Subject: joint servo for our robot range

Hello,

We make walking robots and small arms for university labs and serious builders, and sell them through specialist dealers. We need a serial bus servo motor of the 60 kg·cm class for hips, knees and shoulders, about 1,500 a year. It is a premium product: cost matters, but after strength and precision.

At 12 V it must give 6.55 N·m at stall, work at 2.26 N·m (2.3 kg on a 100 mm lever) and turn at 60 rpm unloaded. It should still run at 9 V. Rotation is endless, play at the output at most 0.5°, and position is reported to 0.1° over a turn, also straight after power-up. Rated load comes in bursts with pauses, in dry rooms up to 35 °C, and a stalled joint must protect itself. Mass: 125 g at most.

It must fit our links and brackets:
- The pocket is 51 by 36 mm, with the output axis 12.3 mm from its short end. Along the axis, allow 52 mm over everything.
- Two mounting faces, 29.5 mm apart, each have M2.5 threads in two rows 30 mm apart. Each row has three at 17 mm, the first 4.6 mm from the output axis toward the short end. Two more, 17 mm apart, lie 6.2 mm beyond the last.
- A U-bracket holds the joint at both ends, on 22 mm faces 40.3 mm apart with eight M2 threads on a 16 mm circle. The driven face stands 5.25 mm outside its mounting face. The bracket's centre holes are 8 mm there and 12 mm opposite.
- Dealers stock horns for the 25-tooth, 5.9 mm servo spline with an M3 screw.
- Joints are chained with our three-wire leads (2.5 mm pitch, half-duplex TTL), plugged in from either side.

Dealers should be able to change the electronics with screwdrivers.

We assemble and test in house. We have lathes and mills, and regular suppliers for castings, circuit boards, mouldings, sheet metal, sintered parts, heat treatment, gear cutting, grinding, printing and plating.

Regards

The designer's answer:

## What the joint has to carry

The working load is 2.3 kg × 9.81 × 0.1 m = 2.26 N·m. It sets heat and wear. Stall, 6.55 N·m, sets the strength of every tooth, pin and bearing.

A 17 mm coreless motor of 18 g turns at 21,500 rpm on 12 V, so 60 rpm needs about 358:1. It gives 5 mN·m/A. With the current limited to 5 A and an assumed 75 per cent through the gears, the output is 25 mN·m × 358 × 0.75 = 6.7 N·m. That is 2 per cent above the target.

## Folding 358:1 into the pocket

| Choice | Option | Result at the brief's limits |
|---|---|---|
| Motor | In line behind the output | From the chamber floor to the rear bracket cheek is 22.8 mm. Bearing and encoder magnet take 6.7, leaving 16.1 for a 17.9 mm motor. Fails |
| | **Beside the output** | Motor and encoder share the same depth |
| Stages | Three | With 3.25:1 last, the wheel beside the output shaft can be 18.7 mm across at most, about 6:1. The first then needs 18:1, a 55 mm wheel in a 51 mm pocket. Fails |
| | **Four** | Largest wheel 20 mm |
| Axes | One for each gear, in a row | Centres add up to 44 mm; the pocket allows about 30. Fails |
| | **Folded onto three axes** | 12.75 + 10.5 = 23.25 mm |
| Rear face | Output shaft right through | Takes the place of an encoder on the axis |
| | **Free disc on the rear cover** | Shaft end stays free for the magnet |
| Case | Die cast | Three tools for 1,500 a year, and every seat still needs machining |
| | **Milled** | No tools; seats cut in one holding |

The stages are 10:61, 15:56 and 12:58 at module 0.3, then 12:39 at module 0.5: 357.7:1. The first and third gears turn on one long pin. The second turns above the motor, on the motor's own axis. Its wheel is a hat that drops over a tower in the case, and the tower holds both the motor pinion and the second gear's lower bush. Profile shifts bring the first two meshes to the 10.5 mm centres of the third.

## The last mesh decides the steel

At stall the last mesh carries 6.55 N·m / 9.75 mm = 670 N, or 715 N along the tooth normal. The output wheel sits near the middle between two 6 × 13 × 3.5 bearings, so each takes about 360 N against a static rating of 440 N.

The long pin is pushed the same way by both meshes of the third gear, 670 and 250 N. Taken as simply supported, it bends under 390 N × 7 mm, about 1,050 MPa on 2.985 mm. It is therefore hardened bearing steel.

Flank pressure in the last two stages is estimated at up to 2,350 MPa at stall and 1,380 MPa at rated load. That calls for case-hardened teeth, which bear about 2,400 MPa briefly and 1,500 MPa lastingly. Margins of 2 and 8 per cent are too thin for an estimate, so a full gear calculation has to confirm them before release. The motor pinion and first wheel see just 17 N and stay at 30 HRC.

The second pinion's root is 3.09 mm, too small for a useful bore, so it is one piece with its journals.

## Half a degree of play

Tooth backlash is 0.02 mm at the last mesh, which is 0.12° at the output. The earlier meshes add about 0.09°. Running fits come on top, so the third pinion's bore is ground to 3 mm on the 2.985 pin. The estimated total is 0.48°, close enough to the limit that every unit has to be tested.

## A driven disc and a free one

The drive disc slides onto the spline and seats on the shaft's end. The rear disc turns on an acetal bush around a stub of the rear cover. The bush's flange stands 0.4 mm proud of the disc, inside the bracket's 12 mm hole.

## Case in three slices

The middle shell carries the deck, with gears in front and motor and board behind. The front cover closes the gear chamber and holds the other ends of shaft and pins. Two dowels stand 3.5 mm out of the shell; the gear pin and second pinion reach only 3.15 mm into their seats, so the dowels enter the cover before them. Each cover has a 2 mm flange, thickened to 3.4 mm at the M2.5 threads.

| Pieces | Material | Process | What it asks of the shape |
|---|---|---|---|
| Shell, two covers | Aluminium 6061-T6 | Milled, anodised | Two set-ups; shaft seats together in the first |
| Drive disc, rear disc | Aluminium 6061-T6 | Turned, anodised | Drive disc: 0.4 mm of room past the broached teeth |
| Motor pinion, first wheel | 42CrMo4 | Hobbed | Teeth open at both ends |
| Other wheels and pinions, output gear | 16MnCr5 | Hobbed, case hardened, ground | Room for hob and wheel |
| Gear pin | 100Cr6 | Hardened, centreless ground | Plain cylinder |
| Pin insert, two bushes | Phosphor bronze | Turned | Lead-in for pressing |
| Idler bush | Acetal | Turned | Cut in one piece with its flange |
| Magnet carrier | Brass C360 | Turned | Magnet seat true to the stem |
| Insulating film | Polycarbonate | Die cut | Flat outline |
| Control board | FR4 | Etched, reflowed | Cut away round the motor |

Motor, bearings, dowels, magnet, washers, screws and connectors are bought.

## Board, wires and heat

The board lies across the rear of the shaft, with its encoder chip 0.85 mm from the magnet. Two three-pin sockets, wired in parallel, open through windows in the long sides. Three 28 AWG wires run to each motor tag through a plug rated 2 A a pin, so each pole can pass 6 A against the 5 A limit.

At rated load the motor draws 1.7 A, and its winding alone makes 1.7² × 2.1 Ω = 6 W. Thermal compound passes this to the shell. Firmware cuts a stall back after 0.5 s.

## Assembly and service

1. Press bush, dowels and bearing into the shell. Screw the motor, with its pinion, to the deck.
2. Lower the first gear off its axis and slide its wheel into the tower's slot, then press the pin through it.
3. Add the second gear, shim, output gear and third gear.
4. Lower the front cover, with its bearing and bronze pieces, over the dowels.
5. Bond in the magnet carrier, then fit board, plug and rear cover. Four M2 × 28 screws clamp all three slices.
6. Fit the discs.

Four screws open the rear, and the rear disc can stay on. The same screws hold the front cover, so it must be kept pressed on meanwhile. A worn output gear is harder: the magnet carrier's bond has to be broken.

## Check against the brief

- **Stall 6.55 N·m at 12 V:** 6.7 calculated with a cool winding; to be tested, since it rests on the 75 per cent. Missed with a hot one: past about 60 °C the winding exceeds 2.4 Ω, and 12 V no longer drives 5 A. It needs a motor with less winding resistance at the same 5 mN·m/A; whether one fits the 17 mm seat has to be worked out.
- **Rated 2.26 N·m in bursts:** to be tested for heat. Without pauses, rated load needs a metal bracket.
- **60 rpm:** 21,500 / 357.7 = 60.1 before gear drag. Drag of just 0.2 per cent of the motor's stall torque uses up that margin, so a miss is likely; the new motor must also run faster unloaded. At 5 mN·m/A it cannot pass 22,900 rpm on 12 V, or 64 at the output, so whether that covers the drag is to be tested.
- **9 V:** runs, but stall falls to about 5.7 N·m with a cool winding.
- **Endless rotation:** met at constant speed; there is no stop. For positioning, turns are counted over seven each way.
- **Play 0.5°:** 0.48° estimated; to be tested on each unit. The 0.02° left is only 0.003 mm at the last mesh, so the tolerances have to be added up first, and gears paired by size if they take more.
- **Position 0.1°:** resolution met with an encoder of 4,096 counts, 0.09°, absolute on the output; accuracy to be tested.
- **Mass 125 g:** met. The design figure is 103 g; adding up the pieces gives nearer 113 g, to be weighed.
- **Pocket 51 × 36 mm:** met, 50.4 × 35.4, with the axis 12 mm from the end.
- **52 mm along the axis:** met, 47.1 over the screw heads.
- **Mounting holes, disc faces, spline:** met, to the given sizes. An 8 mm hub would have no clearance in the bracket's 8 mm hole, and a 0.2 mm fillet at its foot would reach 0.2 mm past the hole's edge. The hub is therefore 7.9 mm, and the fillet lies in a groove 0.3 mm deep, so that your brackets fit unchanged.
- **Chained leads:** met for data. The sockets carry 3 A, so they bear stall current only briefly, and chained joints under load each need their own supply feed. Missed for power, as two joints at rated load already draw 3.4 A: the board needs an inlet for that feed, and a slow fuse behind each socket so that the leads cannot overheat. Room for the inlet is still to be found, since sockets, motor plug and case screws leave little of the board's edge free.
- **Stall protection:** to be tested.
- **Dry rooms at 35 °C:** dry use suits the unsealed socket windows; temperature to be tested.
- **Electronics changed with screwdrivers:** met for opening and exchange, with a T6 and a cross-head driver. The thermistor's thermal compound has to be renewed and the neutral position set again.
- **1,500 a year:** suits milling and hobbing without casting tools.
- **Cost:** not costed.

Weak spots: the last two stages have no reserve for blows, which a walking robot's legs deal out. Please tell us the peak torque when a foot lands: above 6.55 N·m, the leg needs a sprung link, as the gear chamber has no depth left for wider teeth. At stall, a 100 mm lever on the drive disc alone adds some 86 N to the front bearing and uses up its margin, so heavy loads belong on both discs. There is no brake, and an unpowered joint may sag. That can trap a hand, so when the supply fails, two transistors held on by the motor's own voltage short its leads through 3.3 Ω. At full speed the motor itself gives 11.3 V, and a dead short would brake with 11.3 V / 2.1 Ω = 5.4 A, or 9.6 N·m at the output and more with the gears' friction, which is beyond what the teeth are made for. The resistor holds this to 11.3 V / 5.4 Ω = 2.1 A, or 3.7 N·m, and 5.0 with the friction. It slows the joint but does not hold it: rated load can drive 1.26 A through the 5.4 Ω, which takes 6.8 V, or 36 rpm at the output. A hand is still at risk, and how slowly the joint really sinks has to be tested. There is no room behind the motor for a holding brake, so your links need stops that leave room for a hand; please tell us whether they can have them.

The model that follows does not have the new motor or the supply inlet with its fuses yet. Both hold up its release, as do the full gear calculation, the adding up of tolerances, and the open questions of blows and of the sinking joint.

design.py (build123d, millimetres) builds the pieces and their assembly, and ends with product, the parts list, where each made piece names the folder of its shop programs. Its other words: bodies: what moves as one, the first standing still; joins: how the copies of a body hold; joints: a tree, each at 0 in the pose drawn; couples: gears, screws, belts and cables; cables: drawn only; order: each copy with the way it comes from, and how far; show: about six seconds of the product at work; yearly: how many are made in a year; spec: the ratings, loads, sizes and flows of such a product; drives: what moves each axis; tools: tool points with their payload. Part 1 of 2:

FILE: design.py
"""Dual-shaft serial bus servo, 60 kg cm class: coreless motor, four spur stages, magnetic encoder, milled aluminium case.

The case pieces share one origin, on the output axis midway between the flanges: X is the width, Y runs toward the top,
and Z along the output toward the driven face. A name that ends in _Z is a level in that frame.
"""

import math
from functools import cache

from build123d import *


# Body
BODY_L, BODY_W, BODY_D, BODY_R = 45, 24.4, 35.5, 2
TOP = 12  # output axis to the top face
BOTTOM = TOP - BODY_L
BODY_Y = TOP - BODY_L / 2
PANEL_Z = BODY_D / 2
SHELL_FRONT_Z, SHELL_REAR_Z = 10, -8.5
EDGE = 0.2  # broken edges
LEAD = 0.3  # lead-in of seats
PITCH = {1.6: 0.35, 2: 0.4, 2.5: 0.45, 3: 0.5}
TAP_RUN_ON = 2  # pitches of drilled hole under a blind thread
REAM_STOCK, REAM_RUN_ON = 0.15, 0.6  # a blind reamed hole's pilot is so much narrower and deeper; its step stops a pin

# Flanges: the 28-size robot servo bracket pattern, M2.5, rows 30 apart at a pitch of 17
FLANGE_L, FLANGE_W, FLANGE_T, FLANGE_Z = 50.4, 35.4, 2, 14.75
FLANGE_CUT, FLANGE_R, FLANGE_EDGE = 5.5, 2.5, 0.1
PAD_W, PAD_T, PAD_R, PAD_CORNER_R = 4, 3.4, 2, 4
MOUNT_D, MOUNT_ROWS, MOUNT_PITCH, MOUNT_FIRST, MOUNT_END = 2.5, 30, 17, 4.6, 6.2
MOUNT_LEAD = 0.1  # chamfer of the tapped holes in flanges and discs
SIDE_YS = [MOUNT_FIRST - i * MOUNT_PITCH for i in range(3)]
MOUNTS = [(s * MOUNT_ROWS / 2, y) for s in (1, -1) for y in SIDE_YS[::s]] + [(s * MOUNT_PITCH / 2, SIDE_YS[-1] - MOUNT_END) for s in (-1, 1)]

# Raised faces of the covers
STEP_Z, STEP_R = 16.25, 2.5
PANEL_L, PANEL_W, PANEL_R = 41, 20.4, 1
RELIEF_R, RELIEF_EDGE_R = 2.25, 1

# Case screws
CASE_SCREW_D, CASE_SCREW_HEAD = 2, (3.5, 1.8)
CASE_SCREW_L, CASE_HOLE_D, CASE_THREAD_L = 28, 2.2, 4
CASE_SCREW_X, CASE_SCREW_Y = 9.3, 19.75
CASE_SCREWS = [(sx * CASE_SCREW_X, BODY_Y + sy * CASE_SCREW_Y) for sx, sy in ((1, 1), (-1, 1), (-1, -1), (1, -1))]

DOWEL_D, DOWEL_L, DOWEL_LEAD, DOWEL_OUT, DOWEL_HOLE_D = 2, 8, 0.35, 3.5, 2.02  # pressed into the shell, a slip fit in the cover
DOWEL_X, DOWEL_Y, DOWEL_HOLE_L = 10.3, 16.85, 3.8
DOWELS = [(s * DOWEL_X, BODY_Y + s * DOWEL_Y) for s in (1, -1)]
DOWEL_Z = SHELL_FRONT_Z + DOWEL_OUT - DOWEL_L

# Gear train, 358:1 in all: module, teeth and shift of the pinion, teeth and shift of the wheel
# The flanks of the last two stages bear up to 2350 MPa at the peak torque, and 1380 at the rated one.
STAGES = [(0.3, (10, 0.45), (61, -0.92)), (0.3, (15, 0.6), (56, -1.07)), (0.3, (12, 0.4), (58, -0.4)), (0.5, (12, 0.5), (39, -0.5))]
BACKLASH = [0.05, 0.05, 0.03, 0.02]  # of each mesh; with the play of the running fits, the output stays within its 0.5 degrees
RATIOS = [wheel[0] / pinion[0] for _, pinion, wheel in STAGES]
MOTOR_CENTRES, OUTPUT_CENTRES = (module * (pinion[0] + wheel[0]) / 2 for module, pinion, wheel in STAGES[2:])
MIDDLE_Y = -OUTPUT_CENTRES  # gear pin
MOTOR_Y = MIDDLE_Y - MOTOR_CENTRES  # motor and second gear; their shifts bring the first two stages to this distance too
WHEEL_Z = [(2.7, 3.7), (3.95, 5.2), (10.75, 13.5), (5.45, 10.5)]  # faces of the four wheels
PINION_Z = [(2.55, 4.55), (2.55, 5.3), (8.2, 13.5), (5.45, 13.5)]  # ends of the four pinions
STUB_D = {1: 4.9, 2: 3.9, 3: 6.6}  # a pinion's teeth are ground down to this where they are pressed into a wheel
STUB_HOLE_D = {1: 4.2, 2: 3.2, 3: 5.4}  # pilot of the wheel's toothed hole
STUB_PRESS, STUB_FLANK_PLAY, STUB_MOUTH = 0.01, 0.02, 0.1  # tight on the tips only; the hole is countersunk to beyond them
CROWN_D, CROWN_BORE, CROWN_ROOF_Z, CROWN_Z = 10.2, 8.1, 8.5, 10.5  # the hat-shaped second wheel
PIN_BORE, JOURNAL_BORE = 3, 2.3  # round the gear pin, and round the second pinion's journals
PIN_D = PIN_BORE - 0.015  # a close running fit, ground on both faces, since its play shows as backlash at the output
JOURNAL_D = JOURNAL_BORE - 0.04  # the journals keep 0.03 of play once their bushes are pressed in
FIRST_BORE = PIN_BORE + 0.01  # the first wheel's press closes its thin pinion by 0.007
INSERT_BORE = PIN_BORE + 0.01  # still a slip fit on the gear pin once the insert is pressed in
PRESS, SHAFT_PRESS, RING_PRESS = 0.02, 0.01, 0.005  # interference of the bushes, of gear pin and motor pinion, and of the outer rings
INSERT_D, COVER_BUSH_D, INSERT_L, INSERT_PROUD = 5, 4, 3.3, 0.15  # bronze seats of gear pin and second pinion in the front cover
INSERT_TAPER_L = 0.9  # the lead-in clears the step of the reamed seat, so that the insert stops on its floor
SHIM_D, SHIM_T = 4, 0.1  # sets the end play of the gears on the pin

# Gear chamber and deck
CHAMBER_R, CHAMBER_END_R, CHAMBER_END_Y, FLOOR_Z, CEILING_Z = 10.2, 9, -22.85, 2.5, 13.7
TOWER_D, TOWER_Z, TOWER_BORE = 7.5, 7.75, 5  # one bore takes the motor's nose, its pinion and the second gear's bush
TOWER_BUSH_L, TOWER_COLLAR = 2, (6.5, 0.4)
SLOT_R, SLOT_H = 9.4, 1.4  # the first wheel reaches into the tower
DECK_SEAT_D, DECK_SEAT_Z = round(PIN_D - SHAFT_PRESS, 3), -0.6  # the gear pin is pressed into the deck
COVER_SEAT_Z = CEILING_Z - INSERT_PROUD + INSERT_L
PIN_END_PLAY = 0.15
PIN_L = round(COVER_SEAT_Z - DECK_SEAT_Z - PIN_END_PLAY, 2)
SPINDLE_Z = (TOWER_Z - TOWER_BUSH_L, DECK_SEAT_Z + PIN_L)  # the second pinion is one with its pin, since no bore under 3 is ground

# Output shaft, midway between two 686A bearings: each takes 360 N at the peak torque, against a static rating of 440
BEARING_BORE, BEARING_D, BEARING_W, BEARING_RING, BEARING_LIP_D = 6, 13, 3.5, 0.9, 11.6
DECK_BEARING_Z = FLOOR_Z - BEARING_W
SHAFT_D = BEARING_BORE - 0.01  # g5, a slip fit in the inner rings
WEB_HOLES, WEB_HOLE_D, WEB_CIRCLE = 6, 3.3, 11.4  # lighten the output wheel
SHOULDER_D, ROOT_R = 6.8, 0.5  # of the shaft, at each inner ring and at the wheel
END_FLOAT = 0.1  # of the shaft between its bearings, so that the case screws cannot load the balls
SHOULDER_Z = (FLOOR_Z + END_FLOAT / 2, CEILING_Z - END_FLOAT / 2)
SPLINE_D, SPLINE_ROOT_D, SPLINE_TEETH, SPLINE_MODULE, SPLINE_ANGLE = 5.9, 5.3, 25, 0.225, 30  # the 25T servo spline
SPLINE_Z, NOSE_D, SHAFT_END_Z, SHAFT_THREAD_L = (17.1, 20.9), 4.8, 21.4, 5.6
SPLINE_PILOT_D, SPLINE_TIP_PLAY, SPLINE_LEAD = 5.4, 0.03, 0.4  # a push fit on the flanks
RUN_OUT_D, RUN_OUT_R = 5.25, 0.5  # a round groove, which also leads the journal into its bearing
TAIL_Z, STEM_HOLE_D, STEM_HOLE_L, STEM_L = DECK_BEARING_Z - 0.1, 3, 3.5, 3  # the magnet carrier's stem is bonded into the shaft
MAGNET_D, MAGNET_T, MAGNET_Z, MAGNET_PROUD, GLUE_GAP = 6, 2.5, -4.2, 0.2, 0.05  # 0.85 from the encoder chip
CARRIER_D, CARRIER_Z = 7.5, MAGNET_Z + MAGNET_PROUD

# Discs: the 28-size horn pattern, eight M2 on a circle of 16
DISC_D, DISC_CIRCLE, DISC_HOLES, DISC_HOLE_D = 22, 16, 8, 2
DISC_Z, HUB_D, HUB_Z, HUB_R, DISC_ANGLE = (18, 20), 7.9, 22.7, 0.2, 6  # the hub enters a bracket's centre hole of 8
HUB_GROOVE_W, HUB_GROOVE_T = 0.5, 0.3  # sinks the fillet at the hub's foot below the face, clear of the bracket
HUB_BACK_Z = 17.4
REAR_DISC_Z, REAR_DISC_ANGLE, RECESS_D = (-20.3, -17.9), 27, 12.4
BUSH_FLANGE_D, BUSH_Z = 11.4, -20.7  # stands proud of the disc, so a bracket's rear cheek needs a centre hole of 12
BUSH_D, BUSH_FLANGE_T, IDLER_PLAY = 9, 1.2, 0.1
IDLER_WASHER = (9.1, 14, 0.1)  # bore, outside, thickness; keeps the disc off the cover
RECESS_DEPTH = BUSH_Z + BUSH_FLANGE_T + IDLER_PLAY - REAR_DISC_Z[0]
STUB_AXLE_D, STUB_AXLE_Z, BOSS_D, BOSS_Z = 6, BUSH_Z, 7, -15.3  # the rear screw seats on the stub and on the bush
CENTRE_SCREW_D, DRIVE_SCREW_HEAD, REAR_SCREW_HEAD, REAR_SCREW_COLLAR = 3, (4.8, 1.8), (5.2, 1.9), (7.2, 0.5)
DRIVE_SCREW_L, REAR_SCREW_L, CENTRE_HOLE_D = 6, 5, 3.2

# Motor
MOTOR_D, MOTOR_L, MOTOR_Z, MOTOR_PLAY, MOTOR_MOUTH_D = 17, 16.5, 1.4, 0.1, 17.9
MOTOR_NOSE, MOTOR_CAP, MOTOR_SHAFT_D = (TOWER_BORE, 1), (7, 1.4), 1.5
MOTOR_TAG, MOTOR_TAG_AT = (2, 0.3, 1.3), (2.5, 5.5)
SMALL_SCREW_D, SMALL_HOLE_D = 1.6, 1.8
MOTOR_SCREW_X, MOTOR_SCREW_L, MOTOR_SCREW_HEAD, MOTOR_THREAD_L = 6, 3, (2.8, 0.8), 2.5  # the second wheel passes over the heads
MOTOR_SCREWS = [(s * MOTOR_SCREW_X, MOTOR_Y) for s in (1, -1)]

# Electronics bay
BOARD_T, BOARD_Z, BOARD_PLAY, BOARD_END_Y = 1, -7.8, 0.2, -15.7
BOARD_SCREWS, BOARD_SCREW_L, BOARD_SCREW_HEAD, BOARD_THREAD_L = [(s * 8, -12.8) for s in (1, -1)], 4, (3.2, 1.3), 3.7
REBATE_WALL, REBATE_CUT, REBATE_R = 1.1, 6.4, 3  # takes the board and the rear cover's lip
LIP_W, LIP_H, LIP_PLAY, LIP_END_Y, REAR_FLOOR_Z = 0.7, 0.5, 0.03, -29, -16.85  # the lip ends beside the motor
BAY_LEDGE, BAY_END_Y, BAY_CUT, BAY_Z = 0.7, -13.3, 6.3, -2
FILM_T, FILM_L, FILM_W, FILM_Y = 0.1, 22, 16, -16.5

# Bus sockets: the 5268 right-angle header, three pins at 2.5
SOCKET_L, SOCKET_H, SOCKET_DEPTH, SOCKET_WALL, SOCKET_KEY = 9.9, 4.9, 7.9, 0.7, 1.1
SOCKET_X, SOCKET_Y, SOCKET_PITCH, SOCKET_PIN_D = 10.9, -4.2, 2.5, 0.7
SOCKET_PIN_X, SOCKET_PIN_H, SOCKET_ROOM, SOCKET_HOLE_D, SOCKET_TAIL = 4.3, 2.9, 5, 0.85, 1.8
SOCKET_PINS = [(s * SOCKET_PIN_X, SOCKET_Y + s * i * SOCKET_PITCH) for s in (1, -1) for i in (-1, 0, 1)]  # ground, supply, signal
WINDOW_L, WINDOW_Z = 10.3, -FLANGE_Z + FLANGE_T
SILL_W, SILL_R, SILL_Z = 24, 1.5, -13  # the windows are sunk under the sockets

# Motor plug, pressed straight down into its header: the 78171 pattern, six pins at 1.2, three to each pole
PLUG_Y, HEADER_SIZE, PLUG_SIZE, PLUG_PINS, PLUG_PITCH, PLUG_GRIP = 5, (9, 4.5, 1.4), (7.8, 3.5, 1.25), 6, 1.2, 0.015
HEADER_FLOOR, WIRE_D, WIRE_H = 0.3, 0.7, 1.15

ON_BASE = (Align.CENTER, Align.CENTER, Align.MIN)
UNDER_BASE = (Align.CENTER, Align.CENTER, Align.MAX)


def level(z):
    return Plane.XY.offset(z)


def polar(r, a):
    return r * math.cos(a), r * math.sin(a)


def pilot_d(d):
    """The drill before a reamer."""
    return round(round(d * 20) / 20 - REAM_STOCK, 2)


def turned(points):
    """The solid of a closed (radius, z) profile."""
    with BuildPart() as body:
        with BuildSketch(Plane.XZ) as section:
            with BuildLine():
                Polyline(*points, close=True)
            make_face()
        revolve(section.sketch, Axis.Z)
    return body.part


def seat(d, mouth, floor, lead=LEAD):
    """The room of a flat-bottomed bore with a lead-in at its mouth."""
    way = math.copysign(1, floor - mouth)
    return turned([(0, mouth), (d / 2 + lead, mouth), (d / 2, mouth + way * lead), (d / 2, floor), (0, floor)])


def reamed(d, mouth, end, lead=LEAD):
    """The room of a blind reamed hole, with its pilot running on past it."""
    way, pilot = math.copysign(1, end - mouth), pilot_d(d) / 2
    floor = end + way * REAM_RUN_ON
    return turned([(0, mouth), (d / 2 + lead, mouth), (d / 2, mouth + way * lead), (d / 2, end), (pilot, end), (pilot, floor), (0, floor)])


def countersink(d, mouth, way):
    """The room of a 90 degree cone that is d across at its mouth."""
    return turned([(0, mouth), (d / 2, mouth), (0, mouth + way * d / 2)])


def tapped(d, mouth, end):
    """The room of a blind thread, with the tap drill running on past it."""
    way, core = math.copysign(1, end - mouth), (d - PITCH[d]) / 2
    floor = end + way * TAP_RUN_ON * PITCH[d]
    return turned([(0, mouth), (d / 2, mouth), (d / 2, end), (core, end), (core, floor), (0, floor + way * core * math.tan(math.radians(20)))])


# ---- Outlines

def octagon(width, top, bottom, top_cut, bottom_cut, radius):
    """A rectangle with its corners cut at 45 degrees and rounded."""
    x = width / 2
    half = [(x - bottom_cut, bottom), (x, bottom + bottom_cut), (x, top - top_cut), (x - top_cut, top)]
    with BuildSketch() as outline:
        Polygon(*half, *[(-u, v) for u, v in half[::-1]], align=None)
        fillet(outline.vertices(), radius)
    return outline.sketch


def oblong(width, length, radius):
    """A rounded rectangle on the middle of the body."""
    with BuildSketch() as outline:
        with Locations((0, BODY_Y)):
            RectangleRounded(width, length, radius)
    return outline.sketch


def flange_outline():
    return octagon(FLANGE_W, TOP, TOP - FLANGE_L, FLANGE_CUT, FLANGE_CUT, FLANGE_R)


def flange_pockets():
    """The open pockets between the pads: centre, width, length, corner radius."""
    far = 10
    side, pockets = (BODY_W + far) / 2, [((0, BOTTOM - far / 2), MOUNT_PITCH - PAD_W, far, PAD_R)]
    for s in (1, -1):
        pockets += [((s * side, y - MOUNT_PITCH / 2), far, MOUNT_PITCH - PAD_W, PAD_R) for y in SIDE_YS[:2]]
        pockets += [((s * side, SIDE_YS[0] + (PAD_W + far) / 2), far, far, PAD_R)]
        pockets += [((s * (MOUNT_PITCH + PAD_W + far) / 2, SIDE_YS[2] - (PAD_W + far) / 2), far, far, PAD_CORNER_R)]
    return pockets


def pad_outline():
    with BuildSketch() as outline:
        add(flange_outline())
        for centre, width, length, radius in flange_pockets():
            with Locations(centre):
                RectangleRounded(width, length, radius, mode=Mode.SUBTRACT)
        with Locations((0, TOP)):
            Rectangle(FLANGE_W, 2 * BODY_R, mode=Mode.SUBTRACT)
        add(oblong(BODY_W, BODY_L, BODY_R))
    return outline.sketch


def rear_panel_outline():
    with BuildSketch() as outline:
        with Locations((0, BODY_Y)):
            Rectangle(BODY_W, BODY_L)
            with GridLocations(2 * (CASE_SCREW_X + RELIEF_R), 2 * (CASE_SCREW_Y + RELIEF_R), 2, 2):
                RectangleRounded(4 * RELIEF_R, 4 * RELIEF_R, RELIEF_R, mode=Mode.SUBTRACT)
        fillet([v for v in outline.vertices() if abs(v.X) > BODY_W / 2 - EDGE or abs(v.Y - BODY_Y) > BODY_L / 2 - EDGE], RELIEF_EDGE_R)
    return outline.sketch


def chamber_outline():
    """Two arcs and their tangents."""
    lean = math.asin((CHAMBER_R - CHAMBER_END_R) / -CHAMBER_END_Y)
    (x, y), (u, v) = polar(CHAMBER_R, -lean), polar(CHAMBER_END_R, -lean)
    with BuildSketch() as outline:
        with BuildLine():
            top = ThreePointArc((x, y), (0, CHAMBER_R), (-x, y))
            end = ThreePointArc((-u, CHAMBER_END_Y + v), (0, CHAMBER_END_Y - CHAMBER_END_R), (u, CHAMBER_END_Y + v))
            Line(top @ 1, end @ 0)
            Line(end @ 1, top @ 0)
        make_face()
    return outline.sketch


def rebate_outline(inset=0.0, bottom=BOTTOM + REBATE_WALL, bottom_cut=None):
    """The lower corners stay parallel to the rebate's, wherever the bottom lies, unless their cut is given."""
    cut, wall = REBATE_CUT - inset * (2 - math.sqrt(2)), REBATE_WALL + inset
    return octagon(BODY_W - 2 * wall, TOP - wall, bottom, cut, bottom_cut or cut + BOTTOM + wall - bottom, REBATE_R - inset)


def lip_outline(inset=LIP_PLAY):
    return rebate_outline(inset, LIP_END_Y + inset)


def bay_outline():
    return rebate_outline(BAY_LEDGE, BAY_END_Y, BAY_CUT)


def board_outline():
    with BuildSketch() as outline:
        add(rebate_outline(BOARD_PLAY))
        with Locations((0, BOARD_END_Y)):
            Rectangle(BODY_W, BODY_L, align=(Align.CENTER, Align.MAX), mode=Mode.SUBTRACT)
        with Locations((0, MOTOR_Y)):
            Circle(MOTOR_D / 2 + 2 * BOARD_PLAY, mode=Mode.SUBTRACT)
    return outline.sketch


# ---- Teeth: module, count, shift, thinning, pressure angle

def pinion_teeth(stage):
    module, pinion, _ = STAGES[stage]
    return module, *pinion, 0, 20


def wheel_teeth(stage):
    module, _, wheel = STAGES[stage]
    return module, *wheel, BACKLASH[stage], 20


SPLINE = (SPLINE_MODULE, SPLINE_TEETH, 0, 0, SPLINE_ANGLE)


def tip_d(gear):
    module, teeth, shift, *_ = gear
    return round(module * (teeth + 2 + 2 * shift), 2)


def root_d(gear):
    module, teeth, shift, *_ = gear
    return SPLINE_ROOT_D if gear == SPLINE else module * (teeth - 2.5 + 2 * shift)


def half_tooth(gear, r):
    """Half the angle that an involute tooth spans at radius r."""
    module, teeth, shift, thinning, angle = gear
    pressure = math.radians(angle)
    local = math.acos(min(1, module * teeth / 2 * math.cos(pressure) / r))
    return (math.pi / 2 + 2 * shift * math.tan(pressure) - thinning / module) / teeth + math.tan(pressure) - pressure - math.tan(local) + local


def gear_outline(gear, outside=None):
    """Involute teeth, the first on +X."""
    teeth, root, tip = gear[1], root_d(gear) / 2, (outside or tip_d(gear)) / 2
    flank = [(r, half_tooth(gear, r)) for r in (root + (tip - root) * k / 6 for k in range(7))]
    pitch = 2 * math.pi / teeth
    with BuildSketch() as outline:
        with BuildLine():
            for a in (i * pitch for i in range(teeth)):
                rise = Spline([polar(r, a - h) for r, h in flank])
                fall = Spline([polar(r, a + h) for r, h in flank[::-1]])
                ThreePointArc(rise @ 1, polar(tip, a), fall @ 0)
                ThreePointArc(fall @ 1, polar(root, a + pitch / 2), polar(root, a + pitch - flank[0][1]))
        make_face()
    return outline.sketch


def stub_socket(stage):
    """Teeth, pilot and outside diameter of the hole that a pinion is pressed into."""
    module, pinion, _ = STAGES[stage]
    return (module, *pinion, -STUB_FLANK_PLAY, 20), STUB_HOLE_D[stage], STUB_D[stage] - STUB_PRESS


def stub_mouth_d(stage):
    return STUB_D[stage] + 2 * STUB_MOUTH


SPLINE_SOCKET = (SPLINE, SPLINE_PILOT_D, SPLINE_D + SPLINE_TIP_PLAY)


def toothed_hole(gear, pilot, outside):
    with BuildSketch() as outline:
        add(gear_outline(gear, outside))
        Circle(pilot / 2)
    return outline.sketch


# ---- Case

@cache
def flange(way):
    """A cover's flange with its pads and tapped holes; way is 1 at the front and -1 at the rear."""
    face = way * FLANGE_Z
    with BuildPart() as plate:
        with BuildSketch(level(face)):
            add(flange_outline())
        extrude(amount=-way * FLANGE_T)
        chamfer(plate.edges().group_by(Axis.Z)[-1 if way > 0 else 0], FLANGE_EDGE)
        with BuildSketch(level(face - way * FLANGE_T)):
            add(pad_outline())
        extrude(amount=-way * (PAD_T - FLANGE_T))
        with Locations(*MOUNTS):
            add(seat(MOUNT_D, face, face - way * PAD_T, MOUNT_LEAD), mode=Mode.SUBTRACT)
            add(countersink(MOUNT_D + 2 * MOUNT_LEAD, face - way * PAD_T, way), mode=Mode.SUBTRACT)
    return plate.part


def raised(outline, base, face):
    """A raised face with its edge broken."""
    with BuildPart() as pad:
        with BuildSketch(level(base)):
            add(outline)
        extrude(amount=face - base)
        chamfer(pad.edges().group_by(Axis.Z)[-1 if face > base else 0], EDGE)
    return pad.part


def lip(outline, base, height):
    """A pilot with a lead-in."""
    with BuildPart() as pilot:
        with BuildSketch(level(base)):
            add(outline)
        extrude(amount=height)
        chamfer(pilot.edges().group_by(Axis.Z)[-1 if height > 0 else 0], LEAD)
    return pilot.part


def make_front_cover():
    with BuildPart() as cover:
        add(flange(1))
        with BuildSketch(level(SHELL_FRONT_Z)):
            add(oblong(BODY_W, BODY_L, BODY_R))
        extrude(amount=FLANGE_Z - FLANGE_T - SHELL_FRONT_Z)
        add(raised(oblong(BODY_W, BODY_L, STEP_R), FLANGE_Z - FLANGE_T, STEP_Z))
        add(raised(oblong(PANEL_W, PANEL_L, PANEL_R), STEP_Z, PANEL_Z))
        with BuildSketch(level(CEILING_Z)):
            add(chamber_outline())
        extrude(amount=SHELL_FRONT_Z - CEILING_Z, mode=Mode.SUBTRACT)
        add(seat(BEARING_D - RING_PRESS, CEILING_Z, CEILING_Z + BEARING_W), mode=Mode.SUBTRACT)
        Hole(BEARING_LIP_D / 2)
        for y, d in ((MIDDLE_Y, INSERT_D), (MOTOR_Y, COVER_BUSH_D)):
            with Locations((0, y)):
                add(reamed(d, CEILING_Z, COVER_SEAT_Z - REAM_RUN_ON), mode=Mode.SUBTRACT)
        with Locations(*DOWELS):
            add(reamed(DOWEL_HOLE_D, SHELL_FRONT_Z, SHELL_FRONT_Z + DOWEL_HOLE_L), mode=Mode.SUBTRACT)
        with Locations(*CASE_SCREWS):
            add(tapped(CASE_SCREW_D, SHELL_FRONT_Z, SHELL_FRONT_Z + CASE_THREAD_L), mode=Mode.SUBTRACT)
    return cover.part


def make_middle_shell():
    seat_z = BOARD_Z + BOARD_T
    with BuildPart() as shell:
        with BuildSketch(level(SHELL_REAR_Z)):
            add(oblong(BODY_W, BODY_L, BODY_R))
        extrude(amount=SHELL_FRONT_Z - SHELL_REAR_Z)
        # front: gear chamber, with the tower and the seats of bearing, gear pin and dowels
        with BuildSketch(level(FLOOR_Z)):
            add(chamber_outline())
        extrude(amount=SHELL_FRONT_Z - FLOOR_Z, mode=Mode.SUBTRACT)
        with Locations((0, MOTOR_Y, FLOOR_Z)):
            Cylinder(TOWER_D / 2, TOWER_Z - FLOOR_Z, align=ON_BASE)
        with Locations((0, MIDDLE_Y, FLOOR_Z)):
            Cylinder(SLOT_R, SLOT_H, align=ON_BASE, mode=Mode.SUBTRACT)
        add(seat(BEARING_D - RING_PRESS, FLOOR_Z, DECK_BEARING_Z), mode=Mode.SUBTRACT)
        Hole(BEARING_LIP_D / 2)
        with Locations((0, MIDDLE_Y)):
            add(reamed(DECK_SEAT_D, FLOOR_Z, DECK_SEAT_Z), mode=Mode.SUBTRACT)
        with Locations(*DOWELS):
            add(reamed(DOWEL_D, SHELL_FRONT_Z, DOWEL_Z), mode=Mode.SUBTRACT)
        # rear: board rebate, electronics bay and motor chamber
        for outline, floor in ((rebate_outline(), seat_z), (bay_outline(), BAY_Z)):
            with BuildSketch(level(floor)):
                add(outline)
            extrude(amount=SHELL_REAR_Z - floor, mode=Mode.SUBTRACT)
        with Locations((0, MOTOR_Y, SHELL_REAR_Z)):
            Cylinder(MOTOR_MOUTH_D / 2, seat_z - SHELL_REAR_Z, align=ON_BASE, mode=Mode.SUBTRACT)
        with Locations((0, MOTOR_Y)):
            add(seat(TOWER_BORE, TOWER_Z, MOTOR_Z), mode=Mode.SUBTRACT)
            add(seat(MOTOR_D + MOTOR_PLAY, seat_z, MOTOR_Z), mode=Mode.SUBTRACT)
            add(seat(TOWER_BORE, MOTOR_Z, FLOOR_Z), mode=Mode.SUBTRACT)
        with Locations(*MOTOR_SCREWS):
            Hole(SMALL_HOLE_D / 2)
        with Locations(*CASE_SCREWS):
            Hole(CASE_HOLE_D / 2)
        with Locations(*BOARD_SCREWS):
            add(tapped(SMALL_SCREW_D, seat_z, seat_z + BOARD_THREAD_L), mode=Mode.SUBTRACT)
    return shell.part


def make_rear_cover():
    lip_z = SHELL_REAR_Z + LIP_H
    with BuildPart() as cover:
        add(flange(-1))
        with BuildSketch(level(WINDOW_Z)):
            add(oblong(BODY_W, BODY_L, BODY_R))
        extrude(amount=SHELL_REAR_Z - WINDOW_Z)
        add(raised(rear_panel_outline(), WINDOW_Z, -PANEL_Z))
        add(lip(lip_outline(), SHELL_REAR_Z, LIP_H))
        with BuildSketch(level(REAR_FLOOR_Z)):
            add(rebate_outline(LIP_W))
        extrude(amount=lip_z - REAR_FLOOR_Z, mode=Mode.SUBTRACT)
        with Locations((0, SOCKET_Y, WINDOW_Z)):
            Box(FLANGE_W, WINDOW_L, lip_z - WINDOW_Z, align=ON_BASE, mode=Mode.SUBTRACT)
        with BuildSketch(level(SILL_Z)):
            with Locations((0, SOCKET_Y)):
                RectangleRounded(SILL_W, WINDOW_L, SILL_R)
        extrude(amount=WINDOW_Z - SILL_Z, mode=Mode.SUBTRACT)
        # stub axle of the rear disc, on a boss that lengthens its thread
        with Locations(level(REAR_FLOOR_Z)):
            Cylinder(BOSS_D / 2, BOSS_Z - REAR_FLOOR_Z, align=ON_BASE)
        with Locations(level(-PANEL_Z)):
            Cylinder(STUB_AXLE_D / 2 - LIP_PLAY / 2, -PANEL_Z - STUB_AXLE_Z, align=UNDER_BASE)
        chamfer(cover.edges().group_by(Axis.Z)[0], LEAD)
        Hole(CENTRE_SCREW_D / 2)
        with Locations(*CASE_SCREWS):
            Hole(CASE_HOLE_D / 2)
    return cover.part


def make_film():
    with BuildPart() as film:
        with BuildSketch():
            RectangleRounded(FILM_W, FILM_L, REBATE_R)
        extrude(amount=FILM_T)
    return film.part


# ---- Gear train; most pieces stand on their rear faces

def length(levels):
    return round(levels[1] - levels[0], 3)


def stub_span(stage):
    """The free end of a pinion's ground-down teeth and their shoulder, from its rear end."""
    end, shoulder = {1: (PINION_Z[1][0], WHEEL_Z[0][1]), 2: (PINION_Z[2][0], CROWN_Z), 3: (PINION_Z[3][1], WHEEL_Z[2][0])}[stage]
    return round(end - PINION_Z[stage][0], 3), round(shoulder - PINION_Z[stage][0], 3)


def pinion(stage, bore=None):
    """The stub has a lead-in at its free end, and the bore at the end that meets the pin or shaft first."""
    gear, long = pinion_teeth(stage), length(PINION_Z[stage])
    with BuildPart() as part:
        extrude(gear_outline(gear), long, dir=(0, 0, 1))
        if stage:
            (end, shoulder), r, outside = stub_span(stage), STUB_D[stage] / 2, tip_d(gear)
            lead = math.copysign(LEAD, shoulder - end)
            add(turned([(r - LEAD, end), (r, end + lead), (r, shoulder), (outside, shoulder), (outside, end)]), mode=Mode.SUBTRACT)
        if bore:
            mouth = long if stage == 1 else 0
            add(seat(bore, mouth, long - mouth, EDGE), mode=Mode.SUBTRACT)
    return part.part


def flat_wheel(stage):
    """The toothed hole is countersunk on the face that meets the pinion's shoulder."""
    thick = length(WHEEL_Z[stage])
    with BuildPart() as part:
        extrude(gear_outline(wheel_teeth(stage)), thick, dir=(0, 0, 1))
        extrude(toothed_hole(*stub_socket(stage + 1)), thick, dir=(0, 0, 1), mode=Mode.SUBTRACT)
        add(countersink(stub_mouth_d(stage + 1), *((thick, -1) if stage == 0 else (0, 1))), mode=Mode.SUBTRACT)
    return part.part


def make_motor_pinion():
    return pinion(0, MOTOR_SHAFT_D - SHAFT_PRESS)


def make_first_pinion():
    return pinion(1, FIRST_BORE)


def make_second_pinion():
    with BuildPart() as part:
        add(pinion(2))
        with Locations(level(SPINDLE_Z[0] - PINION_Z[2][0])):
            add(pin(JOURNAL_D, length(SPINDLE_Z)))
    return part.part


def make_third_pinion():
    return pinion(3, PIN_BORE)


def make_first_wheel():
    return flat_wheel(0)


def make_third_wheel():
    return flat_wheel(2)


def make_second_wheel():
    base = WHEEL_Z[1][0]
    with BuildPart() as hat:
        extrude(gear_outline(wheel_teeth(1)), length(WHEEL_Z[1]), dir=(0, 0, 1))
        Cylinder(CROWN_D / 2, CROWN_Z - base, align=ON_BASE)
        chamfer(hat.edges().group_by(Axis.Z)[-1], LEAD)
        add(seat(CROWN_BORE, 0, CROWN_ROOF_Z - base), mode=Mode.SUBTRACT)
        extrude(toothed_hole(*stub_socket(2)), CROWN_Z - base, dir=(0, 0, 1), mode=Mode.SUBTRACT)
        add(countersink(stub_mouth_d(2), CROWN_Z - base, -1), mode=Mode.SUBTRACT)
    return hat.part


def output_shaft_profile():
    """Radius and level of the shaft's steps, from the magnet's end to the spline."""
    journal, shoulder, (rear, front) = SHAFT_D / 2, SHOULDER_D / 2, SHOULDER_Z
    return [(journal - LEAD, TAIL_Z), (journal, TAIL_Z + LEAD), (journal, rear), (shoulder, rear), (shoulder, front), (journal, front), (journal, SPLINE_Z[0])]


def make_output_gear():
    with BuildPart() as gear:
        add(turned([(0, TAIL_Z), *output_shaft_profile(), (0, SPLINE_Z[0])]))
        with BuildSketch(level(WHEEL_Z[3][0])):
            add(gear_outline(wheel_teeth(3)))
        extrude(amount=length(WHEEL_Z[3]))
        fillet([e for e in gear.edges().filter_by(GeomType.CIRCLE) if e.radius < SHOULDER_D and round(e.center().Z, 2) in WHEEL_Z[3]], ROOT_R)
        with PolarLocations(WEB_CIRCLE / 2, WEB_HOLES):
            Hole(WEB_HOLE_D / 2)
        with BuildSketch(level(SPLINE_Z[0])):
            add(gear_outline(SPLINE, SPLINE_D))
        extrude(amount=length(SPLINE_Z))
        with Locations(level(SPLINE_Z[0])):
            Torus(RUN_OUT_D / 2 + RUN_OUT_R, RUN_OUT_R, mode=Mode.SUBTRACT)
        with Locations(level(SPLINE_Z[1])):
            Cylinder(NOSE_D / 2, SHAFT_END_Z - SPLINE_Z[1], align=ON_BASE)
        chamfer(gear.edges().group_by(Axis.Z)[-1], EDGE)
        add(tapped(CENTRE_SCREW_D, SHAFT_END_Z, SHAFT_END_Z - SHAFT_THREAD_L), mode=Mode.SUBTRACT)
        add(seat(STEM_HOLE_D, TAIL_Z, TAIL_Z + STEM_HOLE_L), mode=Mode.SUBTRACT)
    return gear.part


def pin(d, long):
    with BuildPart() as part:
        Cylinder(d / 2, long, align=ON_BASE)
        chamfer(part.edges().filter_by(GeomType.CIRCLE), EDGE)
    return part.part


def make_gear_pin():
    return pin(PIN_D, PIN_L)


def make_dowel():
    with BuildPart() as dowel:
        with Locations(level(DOWEL_LEAD)):
            Cylinder(DOWEL_D / 2, DOWEL_L - DOWEL_LEAD, align=ON_BASE)
        fillet(dowel.edges().sort_by(Axis.Z)[-1], 0.08 * DOWEL_D)
        Cone(DOWEL_D / 2 - DOWEL_LEAD * math.tan(math.radians(15)), DOWEL_D / 2, DOWEL_LEAD, align=ON_BASE)
    return dowel.part


def cover_insert(d, bore):
    r = (d + PRESS) / 2
    with BuildPart() as insert:
        Cone(r - LEAD, r, INSERT_TAPER_L, align=ON_BASE)
        with Locations(level(INSERT_TAPER_L)):
            Cylinder(r, INSERT_L - INSERT_TAPER_L, align=ON_BASE)
        chamfer(insert.edges().group_by(Axis.Z)[-1], EDGE)
        add(seat(bore, INSERT_L, 0, EDGE), mode=Mode.SUBTRACT)
    return insert.part


def make_pin_insert():
    return cover_insert(INSERT_D, INSERT_BORE)


def make_cover_bush():
    return cover_insert(COVER_BUSH_D, JOURNAL_BORE)


def make_tower_bush():
    with BuildPart() as bush:
        Cylinder((TOWER_BORE + PRESS) / 2, TOWER_BUSH_L, align=ON_BASE)
        chamfer(bush.edges().group_by(Axis.Z)[0], EDGE)
        with Locations(level(TOWER_BUSH_L)):
            Cylinder(TOWER_COLLAR[0] / 2, TOWER_COLLAR[1], align=ON_BASE)
        add(seat(JOURNAL_BORE, TOWER_BUSH_L + TOWER_COLLAR[1], 0, EDGE), mode=Mode.SUBTRACT)
    return bush.part


def washer(bore, outside, thick):
    with BuildPart() as ring:
        Cylinder(outside / 2, thick, align=ON_BASE)
        Hole(bore / 2)
    return ring.part


def make_shim():
    return washer(PIN_BORE, SHIM_D, SHIM_T)


def make_bearing_inner():
    with BuildPart() as ring:
        Cylinder(BEARING_BORE / 2 + BEARING_RING, BEARING_W, align=ON_BASE)
        Hole(BEARING_BORE / 2)
        chamfer(ring.edges().filter_by(GeomType.CIRCLE).sort_by(SortBy.RADIUS)[:2], 0.15)
    return ring.part


def make_bearing_outer():
    """With the balls and their cage, which lie inside its faces."""
    with BuildPart() as ring:
        Cylinder(BEARING_D / 2, BEARING_W, align=ON_BASE)
        chamfer(ring.edges().filter_by(GeomType.CIRCLE), 0.15)
        Hole(BEARING_D / 2 - BEARING_RING)
        with Locations(level(BEARING_W / 2)):
            Cylinder(BEARING_D / 2 - BEARING_RING, BEARING_W - 0.5)
        Hole(BEARING_BORE / 2 + BEARING_RING + 0.03)
    return ring.part


# ---- Encoder magnet


def make_magnet_carrier():
    with BuildPart() as carrier:
        Cylinder(CARRIER_D / 2, TAIL_Z - CARRIER_Z, align=ON_BASE)
        chamfer(carrier.edges().group_by(Axis.Z)[-1], LEAD)
        with Locations(level(TAIL_Z - CARRIER_Z)):
            Cylinder((STEM_HOLE_D - GLUE_GAP) / 2, STEM_L, align=ON_BASE)
        chamfer(carrier.edges().group_by(Axis.Z)[-1], LEAD)
        add(seat(MAGNET_D + GLUE_GAP, 0, MAGNET_T - MAGNET_PROUD, EDGE), mode=Mode.SUBTRACT)
    return carrier.part


def make_magnet():
    with BuildPart() as magnet:
        Cylinder(MAGNET_D / 2, MAGNET_T, align=ON_BASE)
        chamfer(magnet.edges().filter_by(GeomType.CIRCLE), EDGE)
    return magnet.part


# ---- Discs

def make_drive_disc():
    """Stands on the back of its hub."""
    back, face, hub, floor, teeth = (z - HUB_BACK_Z for z in (*DISC_Z, HUB_Z, SHAFT_END_Z, SPLINE_Z[1] + 0.1))
    with BuildPart() as disc:
        with Locations(level(back)):
            Cylinder(DISC_D / 2, face - back, align=ON_BASE)
        with Locations(level(face)):
            Cylinder(HUB_D / 2 + HUB_GROOVE_W, HUB_GROOVE_T, align=UNDER_BASE, mode=Mode.SUBTRACT)
        Cylinder(HUB_D / 2, hub, align=ON_BASE)
        chamfer([e for e in disc.edges().filter_by(GeomType.CIRCLE) if e.radius > HUB_D or e.center().Z > face + EDGE], EDGE)
        fillet([e for e in disc.edges().filter_by(GeomType.CIRCLE) if e.radius < HUB_D and abs(e.center().Z - face + HUB_GROOVE_T) < EDGE], HUB_R)
        add(seat(SPLINE_PILOT_D, 0, floor, SPLINE_LEAD), mode=Mode.SUBTRACT)
        extrude(toothed_hole(*SPLINE_SOCKET), teeth, dir=(0, 0, 1), mode=Mode.SUBTRACT)
        Hole(CENTRE_HOLE_D / 2)
        with PolarLocations(DISC_CIRCLE / 2, DISC_HOLES):
            add(seat(DISC_HOLE_D, face, back, MOUNT_LEAD), mode=Mode.SUBTRACT)
    return disc.part


def make_rear_disc():
    """Stands on its outer face."""
    with BuildPart() as disc:
        Cylinder(DISC_D / 2, length(REAR_DISC_Z), align=ON_BASE)
        chamfer(disc.edges().filter_by(GeomType.CIRCLE), EDGE)
        add(seat(RECESS_D, 0, RECESS_DEPTH, EDGE), mode=Mode.SUBTRACT)
        add(seat(BUSH_D, RECESS_DEPTH, length(REAR_DISC_Z), EDGE), mode=Mode.SUBTRACT)
        with PolarLocations(DISC_CIRCLE / 2, DISC_HOLES):
            add(seat(DISC_HOLE_D, 0, length(REAR_DISC_Z), MOUNT_LEAD), mode=Mode.SUBTRACT)
    return disc.part


def make_idler_washer():
    return washer(*IDLER_WASHER)


def make_idler_bush():
    """Stands on its flange."""
    with BuildPart() as bush:
        Cylinder(BUSH_FLANGE_D / 2, BUSH_FLANGE_T, align=ON_BASE)
        Cylinder((BUSH_D - IDLER_PLAY) / 2, -PANEL_Z - BUSH_Z, align=ON_BASE)
        chamfer(bush.edges().group_by(Axis.Z)[-1], EDGE)
        add(seat(STUB_AXLE_D, -PANEL_Z - BUSH_Z, 0, EDGE), mode=Mode.SUBTRACT)
    return bush.part


# ---- Motor

def make_motor():
    with BuildPart() as can:
        Cylinder(MOTOR_D / 2, MOTOR_L, align=UNDER_BASE)
        fillet(can.edges().filter_by(GeomType.CIRCLE), 0.4)
        Cylinder(MOTOR_NOSE[0] / 2 - 0.01, MOTOR_NOSE[1], align=ON_BASE)
        with Locations(level(-MOTOR_L)):
            Cylinder(MOTOR_CAP[0] / 2, MOTOR_CAP[1], align=UNDER_BASE)
            with Locations(*[(s * MOTOR_TAG_AT[0], MOTOR_TAG_AT[1]) for s in (1, -1)]):
                Box(*MOTOR_TAG, align=UNDER_BASE)
        Hole(MOTOR_SHAFT_D / 2 + 0.02)
        with GridLocations(2 * MOTOR_SCREW_X, 0, 2, 1):
            Cylinder(SMALL_SCREW_D / 2, MOTOR_THREAD_L, align=UNDER_BASE, mode=Mode.SUBTRACT)
    return can.part


def make_motor_shaft():
    """Its rear end lies open in the cap, where an anvil backs it while the pinion is pressed on, flush with the front end."""
    with BuildPart() as shaft:
        Cylinder(MOTOR_SHAFT_D / 2, PINION_Z[0][1] - MOTOR_Z, align=ON_BASE)
        chamfer(shaft.edges().group_by(Axis.Z)[-1], 0.1)
        Cylinder(MOTOR_SHAFT_D / 2, MOTOR_L + MOTOR_CAP[1] - 0.1, align=UNDER_BASE)
    return shaft.part


# ---- Board and connectors; the board stands on its rear face, which carries the connectors


def make_control_board():
    with BuildPart() as board:
        extrude(board_outline(), BOARD_T, dir=(0, 0, 1))
        with Locations(*BOARD_SCREWS):
            Hole(SMALL_HOLE_D / 2)
        with Locations(*SOCKET_PINS):
            Hole(SOCKET_HOLE_D / 2)
    return board.part


def socket_section(inset):
    """Across the mouth, with the cut corner that keys the plug."""
    y, near, far = SOCKET_L / 2 - inset, -inset, -SOCKET_H + inset
    key = SOCKET_KEY - inset * (2 - math.sqrt(2))
    with BuildSketch() as section:
        Polygon((-y, near), (-y, far), (y - key, far), (y, far + key), (y, near), align=None)
    return section.sketch


def make_bus_socket():
    """Hangs under z = 0 with its mouth toward +X; the origin is its middle solder pin."""
    mouth = SOCKET_X - SOCKET_PIN_X
    with BuildPart() as socket:
        for inset, depth, mode in ((0, SOCKET_DEPTH, Mode.ADD), (SOCKET_WALL, SOCKET_ROOM, Mode.SUBTRACT)):
            with BuildSketch(Plane.YZ.offset(mouth)):
                add(socket_section(inset))
            extrude(amount=-depth, mode=mode)
        with BuildSketch(Plane.YZ.offset(mouth - SOCKET_ROOM)):
            with Locations((0, -SOCKET_PIN_H)), GridLocations(SOCKET_PITCH, 0, 3, 1):
                Circle(SOCKET_PIN_D / 2)
            with Locations((0, SOCKET_WALL - SOCKET_H)), GridLocations(SOCKET_PITCH, 0, 2, 1):
                Rectangle(SOCKET_PIN_D, SOCKET_PIN_D)  # guide ribs
        extrude(amount=SOCKET_ROOM - 0.5)
        with GridLocations(0, SOCKET_PITCH, 1, 3):
            Cylinder(SOCKET_PIN_D / 2, SOCKET_TAIL, align=ON_BASE)
    return socket.part


def plug_section():
    """With the cut corner that keys it."""
    with BuildSketch() as section:
        Rectangle(*PLUG_SIZE[:2])
        chamfer(section.vertices().group_by(Axis.Y)[-1].sort_by(Axis.X)[-1], 0.8)
    return section.sketch


def make_motor_header():
    with BuildPart() as header:
        Box(*HEADER_SIZE, align=UNDER_BASE)
        with BuildSketch(level(-HEADER_FLOOR)):
            add(plug_section())
            offset(amount=-PLUG_GRIP)
        extrude(amount=-HEADER_SIZE[2], mode=Mode.SUBTRACT)
        with Locations((0, -HEADER_SIZE[1] / 2, WIRE_D / 2 + 0.05 - WIRE_H)):
            Box(PLUG_PINS * PLUG_PITCH, HEADER_SIZE[1], HEADER_SIZE[2], align=UNDER_BASE, mode=Mode.SUBTRACT)  # way out for the wires
    return header.part


def make_motor_plug():
    with BuildPart() as plug:
        with BuildSketch(level(-HEADER_FLOOR)):
            add(plug_section())
        extrude(amount=-PLUG_SIZE[2])
    return plug.part


# ---- Screws

def cross_screw(d, long, head, collar=None):
    """A pan head with a cross recess, and a collar if one is given."""
    r, high = head[0] / 2, head[1]
    with BuildPart() as screw:
        Cylinder(r, high, align=ON_BASE)
        fillet(screw.edges().group_by(Axis.Z)[-1], 0.45 * high)
        if collar:
            Cylinder(collar[0] / 2, collar[1], align=ON_BASE)
        Cylinder(d / 2, long, align=UNDER_BASE)
        chamfer(screw.edges().group_by(Axis.Z)[0], 0.12 * d)
        for plane in (Plane.XZ, Plane.YZ):
            with BuildSketch(plane):
                Polygon((-0.8 * r, high), (-0.2 * r, 0.2 * high), (0.2 * r, 0.2 * high), (0.8 * r, high), align=None)
            extrude(amount=0.16 * r, both=True, mode=Mode.SUBTRACT)
        with Locations(level(high)):
            Cone(0.1 * r, 0.46 * r, 0.75 * high, align=UNDER_BASE, mode=Mode.SUBTRACT)
    return screw.part


def make_drive_screw():
    return cross_screw(CENTRE_SCREW_D, DRIVE_SCREW_L, DRIVE_SCREW_HEAD)


def make_rear_screw():
    return cross_screw(CENTRE_SCREW_D, REAR_SCREW_L, REAR_SCREW_HEAD, REAR_SCREW_COLLAR)


def make_motor_screw():
    return cross_screw(SMALL_SCREW_D, MOTOR_SCREW_L, MOTOR_SCREW_HEAD)


def make_board_screw():
    return cross_screw(SMALL_SCREW_D, BOARD_SCREW_L, BOARD_SCREW_HEAD)


def make_case_screw():
    """With a T6 socket."""
    with BuildPart() as screw:
        Cylinder(CASE_SCREW_HEAD[0] / 2, CASE_SCREW_HEAD[1], align=ON_BASE)
        fillet(screw.edges().group_by(Axis.Z)[-1], 0.3)
        Cylinder(CASE_SCREW_D / 2, CASE_SCREW_L, align=UNDER_BASE)
        chamfer(screw.edges().group_by(Axis.Z)[0], EDGE)
        with BuildSketch(level(CASE_SCREW_HEAD[1])):
            Circle(0.9)
            with PolarLocations(0.95, 6):
                Circle(0.3, mode=Mode.SUBTRACT)
        extrude(amount=-1.1, mode=Mode.SUBTRACT)
    return screw.part


# ---- Places: the servo stands on its flanges, with the driven face toward -y

AXIS_HEIGHT = FLANGE_L - TOP
FRONT, REAR, DOWN = [0, -1, 0], [0, 1, 0], [0, 0, -1]


def point(x, y, z):
    return [x, -z, AXIS_HEIGHT + y]


def place(x=0, y=0, z=0, turn=0, over=False):
    return Location(point(x, y, z), (90, 0, 0)) * Rot(0, 0, turn) * Rot(0, 180 * over, 0)


def meshed(stage, wheel_angle, toward):
    """The angle at which a stage's pinion, in the direction toward from its wheel, lies in mesh."""
    _, (pinion_count, _), (wheel_count, _) = STAGES[stage]
    phase = (toward - wheel_angle) * wheel_count / 360 % 1
    return toward + 180 - (0.5 - phase) * 360 / pinion_count

THIRD_ANGLE = meshed(3, DISC_ANGLE, -90)
SECOND_ANGLE = meshed(2, THIRD_ANGLE, -90)
FIRST_ANGLE = meshed(1, SECOND_ANGLE, 90)
ROTOR_ANGLE = meshed(0, FIRST_ANGLE, -90)

if __name__ == "__main__":
    socket, dowel, inner_ring, outer_ring = make_bus_socket(), make_dowel(), make_bearing_inner(), make_bearing_outer()
    case_screw, motor_screw, board_screw = make_case_screw(), make_motor_screw(), make_board_screw()
    assembly = Compound(children=[
        place() * make_middle_shell(),  # Middle shell-1
        place() * make_front_cover(),  # Front cover-1
        place() * make_rear_cover(),  # Rear cover-1
        *[place(x, y, -FLANGE_Z, over=True) * case_screw for x, y in CASE_SCREWS],  # Case screw
        *[place(x, y, DOWEL_Z) * dowel for x, y in DOWELS],  # Dowel
        place(0, FILM_Y, REAR_FLOOR_Z) * make_film(),  # Film-1
        place(0, MOTOR_Y, MOTOR_Z) * make_motor(),  # Motor-1
        place(0, MOTOR_Y, MOTOR_Z) * make_motor_shaft(),  # Motor shaft-1
        *[place(x, y, FLOOR_Z) * motor_screw for x, y in MOTOR_SCREWS],  # Motor screw
        place(0, MOTOR_Y, PINION_Z[0][0], ROTOR_ANGLE) * make_motor_pinion(),  # Motor pinion-1
        place(0, MIDDLE_Y, WHEEL_Z[0][0], FIRST_ANGLE) * make_first_wheel(),  # First wheel-1
        place(0, MIDDLE_Y, PINION_Z[1][0], FIRST_ANGLE) * make_first_pinion(),  # First pinion-1
        place(0, MOTOR_Y, WHEEL_Z[1][0], SECOND_ANGLE) * make_second_wheel(),  # Second wheel-1
        place(0, MOTOR_Y, PINION_Z[2][0], SECOND_ANGLE) * make_second_pinion(),  # Second pinion-1
        place(0, MIDDLE_Y, WHEEL_Z[2][0], THIRD_ANGLE) * make_third_wheel(),  # Third wheel-1
        place(0, MIDDLE_Y, PINION_Z[3][0], THIRD_ANGLE) * make_third_pinion(),  # Third pinion-1
        place(turn=DISC_ANGLE) * make_output_gear(),  # Output gear-1
        place(0, MIDDLE_Y, DECK_SEAT_Z) * make_gear_pin(),  # Gear pin-1
        place(0, MOTOR_Y, SPINDLE_Z[0]) * make_tower_bush(),  # Tower bush-1
        place(0, MIDDLE_Y, COVER_SEAT_Z, over=True) * make_pin_insert(),  # Pin insert-1
        place(0, MOTOR_Y, COVER_SEAT_Z, over=True) * make_cover_bush(),  # Cover bush-1
        place(0, MIDDLE_Y, (PINION_Z[1][1] + PINION_Z[3][0] - SHIM_T) / 2) * make_shim(),  # Thrust shim-1
        place(z=CEILING_Z) * inner_ring,  # Front bearing inner-1
        place(z=CEILING_Z) * outer_ring,  # Front bearing outer-1
        place(z=DECK_BEARING_Z) * inner_ring,  # Deck bearing inner-1
        place(z=DECK_BEARING_Z) * outer_ring,  # Deck bearing outer-1
        place(z=CARRIER_Z) * make_magnet_carrier(),  # Magnet carrier-1
        place(z=MAGNET_Z) * make_magnet(),  # Magnet-1
        place(z=BOARD_Z) * make_control_board(),  # Control board-1
        *[place(x, y, BOARD_Z, over=True) * board_screw for x, y in BOARD_SCREWS],  # Board screw
        place(SOCKET_PIN_X, SOCKET_Y, BOARD_Z) * socket,  # Bus socket-1
        place(-SOCKET_PIN_X, SOCKET_Y, BOARD_Z, 180) * socket,  # Bus socket-2
        place(0, PLUG_Y, BOARD_Z) * make_motor_header(),  # Motor header-1
        place(0, PLUG_Y, BOARD_Z) * make_motor_plug(),  # Motor plug-1
        place(z=HUB_BACK_Z, turn=DISC_ANGLE) * make_drive_disc(),  # Drive disc-1
        place(z=HUB_Z, turn=12) * make_drive_screw(),  # Drive screw-1
        place(z=-PANEL_Z, over=True) * make_idler_washer(),  # Idler washer-1
        place(z=REAR_DISC_Z[0], turn=REAR_DISC_ANGLE) * make_rear_disc(),  # Rear disc-1
        place(z=BUSH_Z) * make_idler_bush(),  # Idler bush-1
        place(z=BUSH_Z, turn=30, over=True) * make_rear_screw(),  # Rear screw-1
    ])


def made(folder, material, finish):
    return {"folder": folder, "material": material, "finish": finish}


def thread(d, pitch, start, end, male=True):
    return {"male": male, "d": d, "pitch": pitch, "from": start, "to": end}


def screw(name, finish, d, pitch, long):
    return {"bought": name, "material": "steel", "finish": finish, "threads": [thread(d, pitch, [0, 0, 0], [0, 0, -long])]}


def hinge(name, y, z):
    return {"name": name, "type": "hinge", "on": "case", "moves": name, "at": point(0, y, z), "axis": FRONT}


def put(way, *copies, travel=25):
    return {"put": list(copies), "from": way, "travel": travel}


def lead(side, rank, finish):
    """From the plug, between the sockets, to a tag of the motor; rank 0 is the inner wire of its pole."""
    x, bundle_x = (side * (rank + 0.5) * pitch for pitch in (PLUG_PITCH, WIRE_D + 0.1))
    tag_x, tag_z = side * (MOTOR_TAG_AT[0] + (rank - 1) * (WIRE_D + 0.05)), MOTOR_Z - MOTOR_L - 0.75
    way = [(point(x, PLUG_Y - PLUG_SIZE[1] / 2, BOARD_Z - WIRE_H), DOWN), (point(bundle_x, SOCKET_Y + SOCKET_L / 2 - 0.5, BOARD_Z - WIRE_H), DOWN),
           (point(bundle_x, -6.5, -12), [0, 0.8, -1]), (point(tag_x, -13.5, tag_z), DOWN),
           (point(tag_x, MOTOR_Y + MOTOR_TAG_AT[1] + MOTOR_TAG[1] / 2, tag_z), DOWN)]
    return {"d": WIRE_D, "finish": finish, "through": [["case", at, heading] for at, heading in way]}


ALUMINIUM, BRONZE = "aluminium 6061-T6", "phosphor bronze"
TOUGH_STEEL, GEAR_STEEL = "alloy steel 42CrMo4", "case-hardening steel 16MnCr5"  # 30 HRC as sold, and a case of 58 HRC
BLACK, RED = "#17181b anodised aluminium", "#dc1f2b anodised aluminium"
MOTOR = "coreless motor 17 x 18, shaft 1.5, 12 V, 21500 rpm, 2.1 ohm, 5 mN m/A, 28 mN m at stall"
BEARING = {"bought": "ball bearing 686A, open, 6 x 13 x 3.5, C0 440 N", "material": "bearing steel", "finish": "steel"}
RATED_LEVER = 100  # 23 kg cm

product = {
    "name": "Dual-shaft serial bus servo, 60 kg cm",
    "yearly": 1500,
    "pieces": {
        "Middle shell": made("middle_shell", ALUMINIUM, RED),
        "Front cover": made("front_cover", ALUMINIUM, BLACK),
        "Rear cover": made("rear_cover", ALUMINIUM, BLACK),
        "Drive disc": made("drive_disc", ALUMINIUM, BLACK),
        "Rear disc": made("rear_disc", ALUMINIUM, BLACK),
        "Idler bush": made("idler_bush", "acetal (POM)", "black plastic"),
        "Motor pinion": made("motor_pinion", TOUGH_STEEL, "steel"),
        "First wheel": made("first_wheel", TOUGH_STEEL, "steel"),
        "First pinion": made("first_pinion", GEAR_STEEL, "steel"),
        "Second wheel": made("second_wheel", GEAR_STEEL, "steel"),
        "Second pinion": made("second_pinion", GEAR_STEEL, "steel"),
        "Third wheel": made("third_wheel", GEAR_STEEL, "steel"),
        "Third pinion": made("third_pinion", GEAR_STEEL, "steel"),
        "Output gear": made("output_gear", GEAR_STEEL, "steel"),
        "Gear pin": made("gear_pin", "bearing steel 100Cr6", "steel"),
        "Pin insert": made("pin_insert", BRONZE, "bronze"),
        "Tower bush": made("tower_bush", BRONZE, "bronze"),
        "Cover bush": made("cover_bush", BRONZE, "bronze"),
        "Magnet carrier": made("magnet_carrier", "brass C360", "brass"),
        "Film": made("film", "PC", "#d9a441 plastic"),
        "Control board": made("control_board", "FR4", "green"),
        "Motor": {"bought": MOTOR, "material": "steel, nickel plated", "finish": "nickel", "grams": 18,
                  "threads": [thread(SMALL_SCREW_D, 0.35, [x, 0, 0], [x, 0, -MOTOR_THREAD_L], False) for x, _ in MOTOR_SCREWS]},
        "Motor shaft": {"bought": MOTOR, "material": "stainless steel", "finish": "steel", "grams": 0.29},
        "Front bearing inner": {**BEARING, "grams": 0.6},
        "Front bearing outer": {**BEARING, "grams": 1.3},
        "Deck bearing inner": {**BEARING, "grams": 0.6},
        "Deck bearing outer": {**BEARING, "grams": 1.3},
        "Dowel": {"bought": "hardened dowel pin 2 m6 x 8, steel, ISO 8734", "material": "hardened steel, 60 HRC", "finish": "ground steel", "grams": 0.2},
        "Thrust shim": {"bought": "shim washer 3 x 4 x 0.1", "material": BRONZE, "finish": "bronze", "grams": 0.005},
        "Idler washer": {"bought": "slip washer 9.1 x 14 x 0.1", "material": "PTFE", "finish": "black plastic", "grams": 0.02},
        "Magnet": {"bought": "disc magnet 6 x 2.5, N35SH, magnetised across its diameter, 150 C", "material": "neodymium", "finish": "nickel", "grams": 0.53},
        "Bus socket": {"bought": "right-angle board socket 5268, 3 pins, pitch 2.5, 3 A", "material": "nylon, tinned brass pins", "finish": "#dcdccb plastic", "grams": 0.4},
        "Motor header": {"bought": "board header 78171, 6 pins, pitch 1.2, keyed, 2 A a pin", "material": "nylon, copper alloy contacts", "finish": "black plastic", "grams": 0.07},
        "Motor plug": {"bought": "crimp plug 78172, 6 pins, pitch 1.2, keyed, 2 A a pin", "material": "nylon, copper alloy contacts", "finish": "white plastic", "grams": 0.07},
        "Case screw": screw("cheese head screw M2 x 28, T6 socket", "blackened steel", CASE_SCREW_D, 0.4, CASE_SCREW_L),
        "Drive screw": screw("pan head screw M3 x 6, small head, cross recess", "nickel", CENTRE_SCREW_D, 0.5, DRIVE_SCREW_L),
        "Rear screw": screw("collar head screw M3 x 5, cross recess", "nickel", CENTRE_SCREW_D, 0.5, REAR_SCREW_L),
        "Motor screw": screw("pan head screw M1.6 x 3, low head, cross recess", "zinc steel", SMALL_SCREW_D, 0.35, MOTOR_SCREW_L),
        "Board screw": {"bought": f"ISO7045 M{SMALL_SCREW_D}x{BOARD_SCREW_L}"},
    },
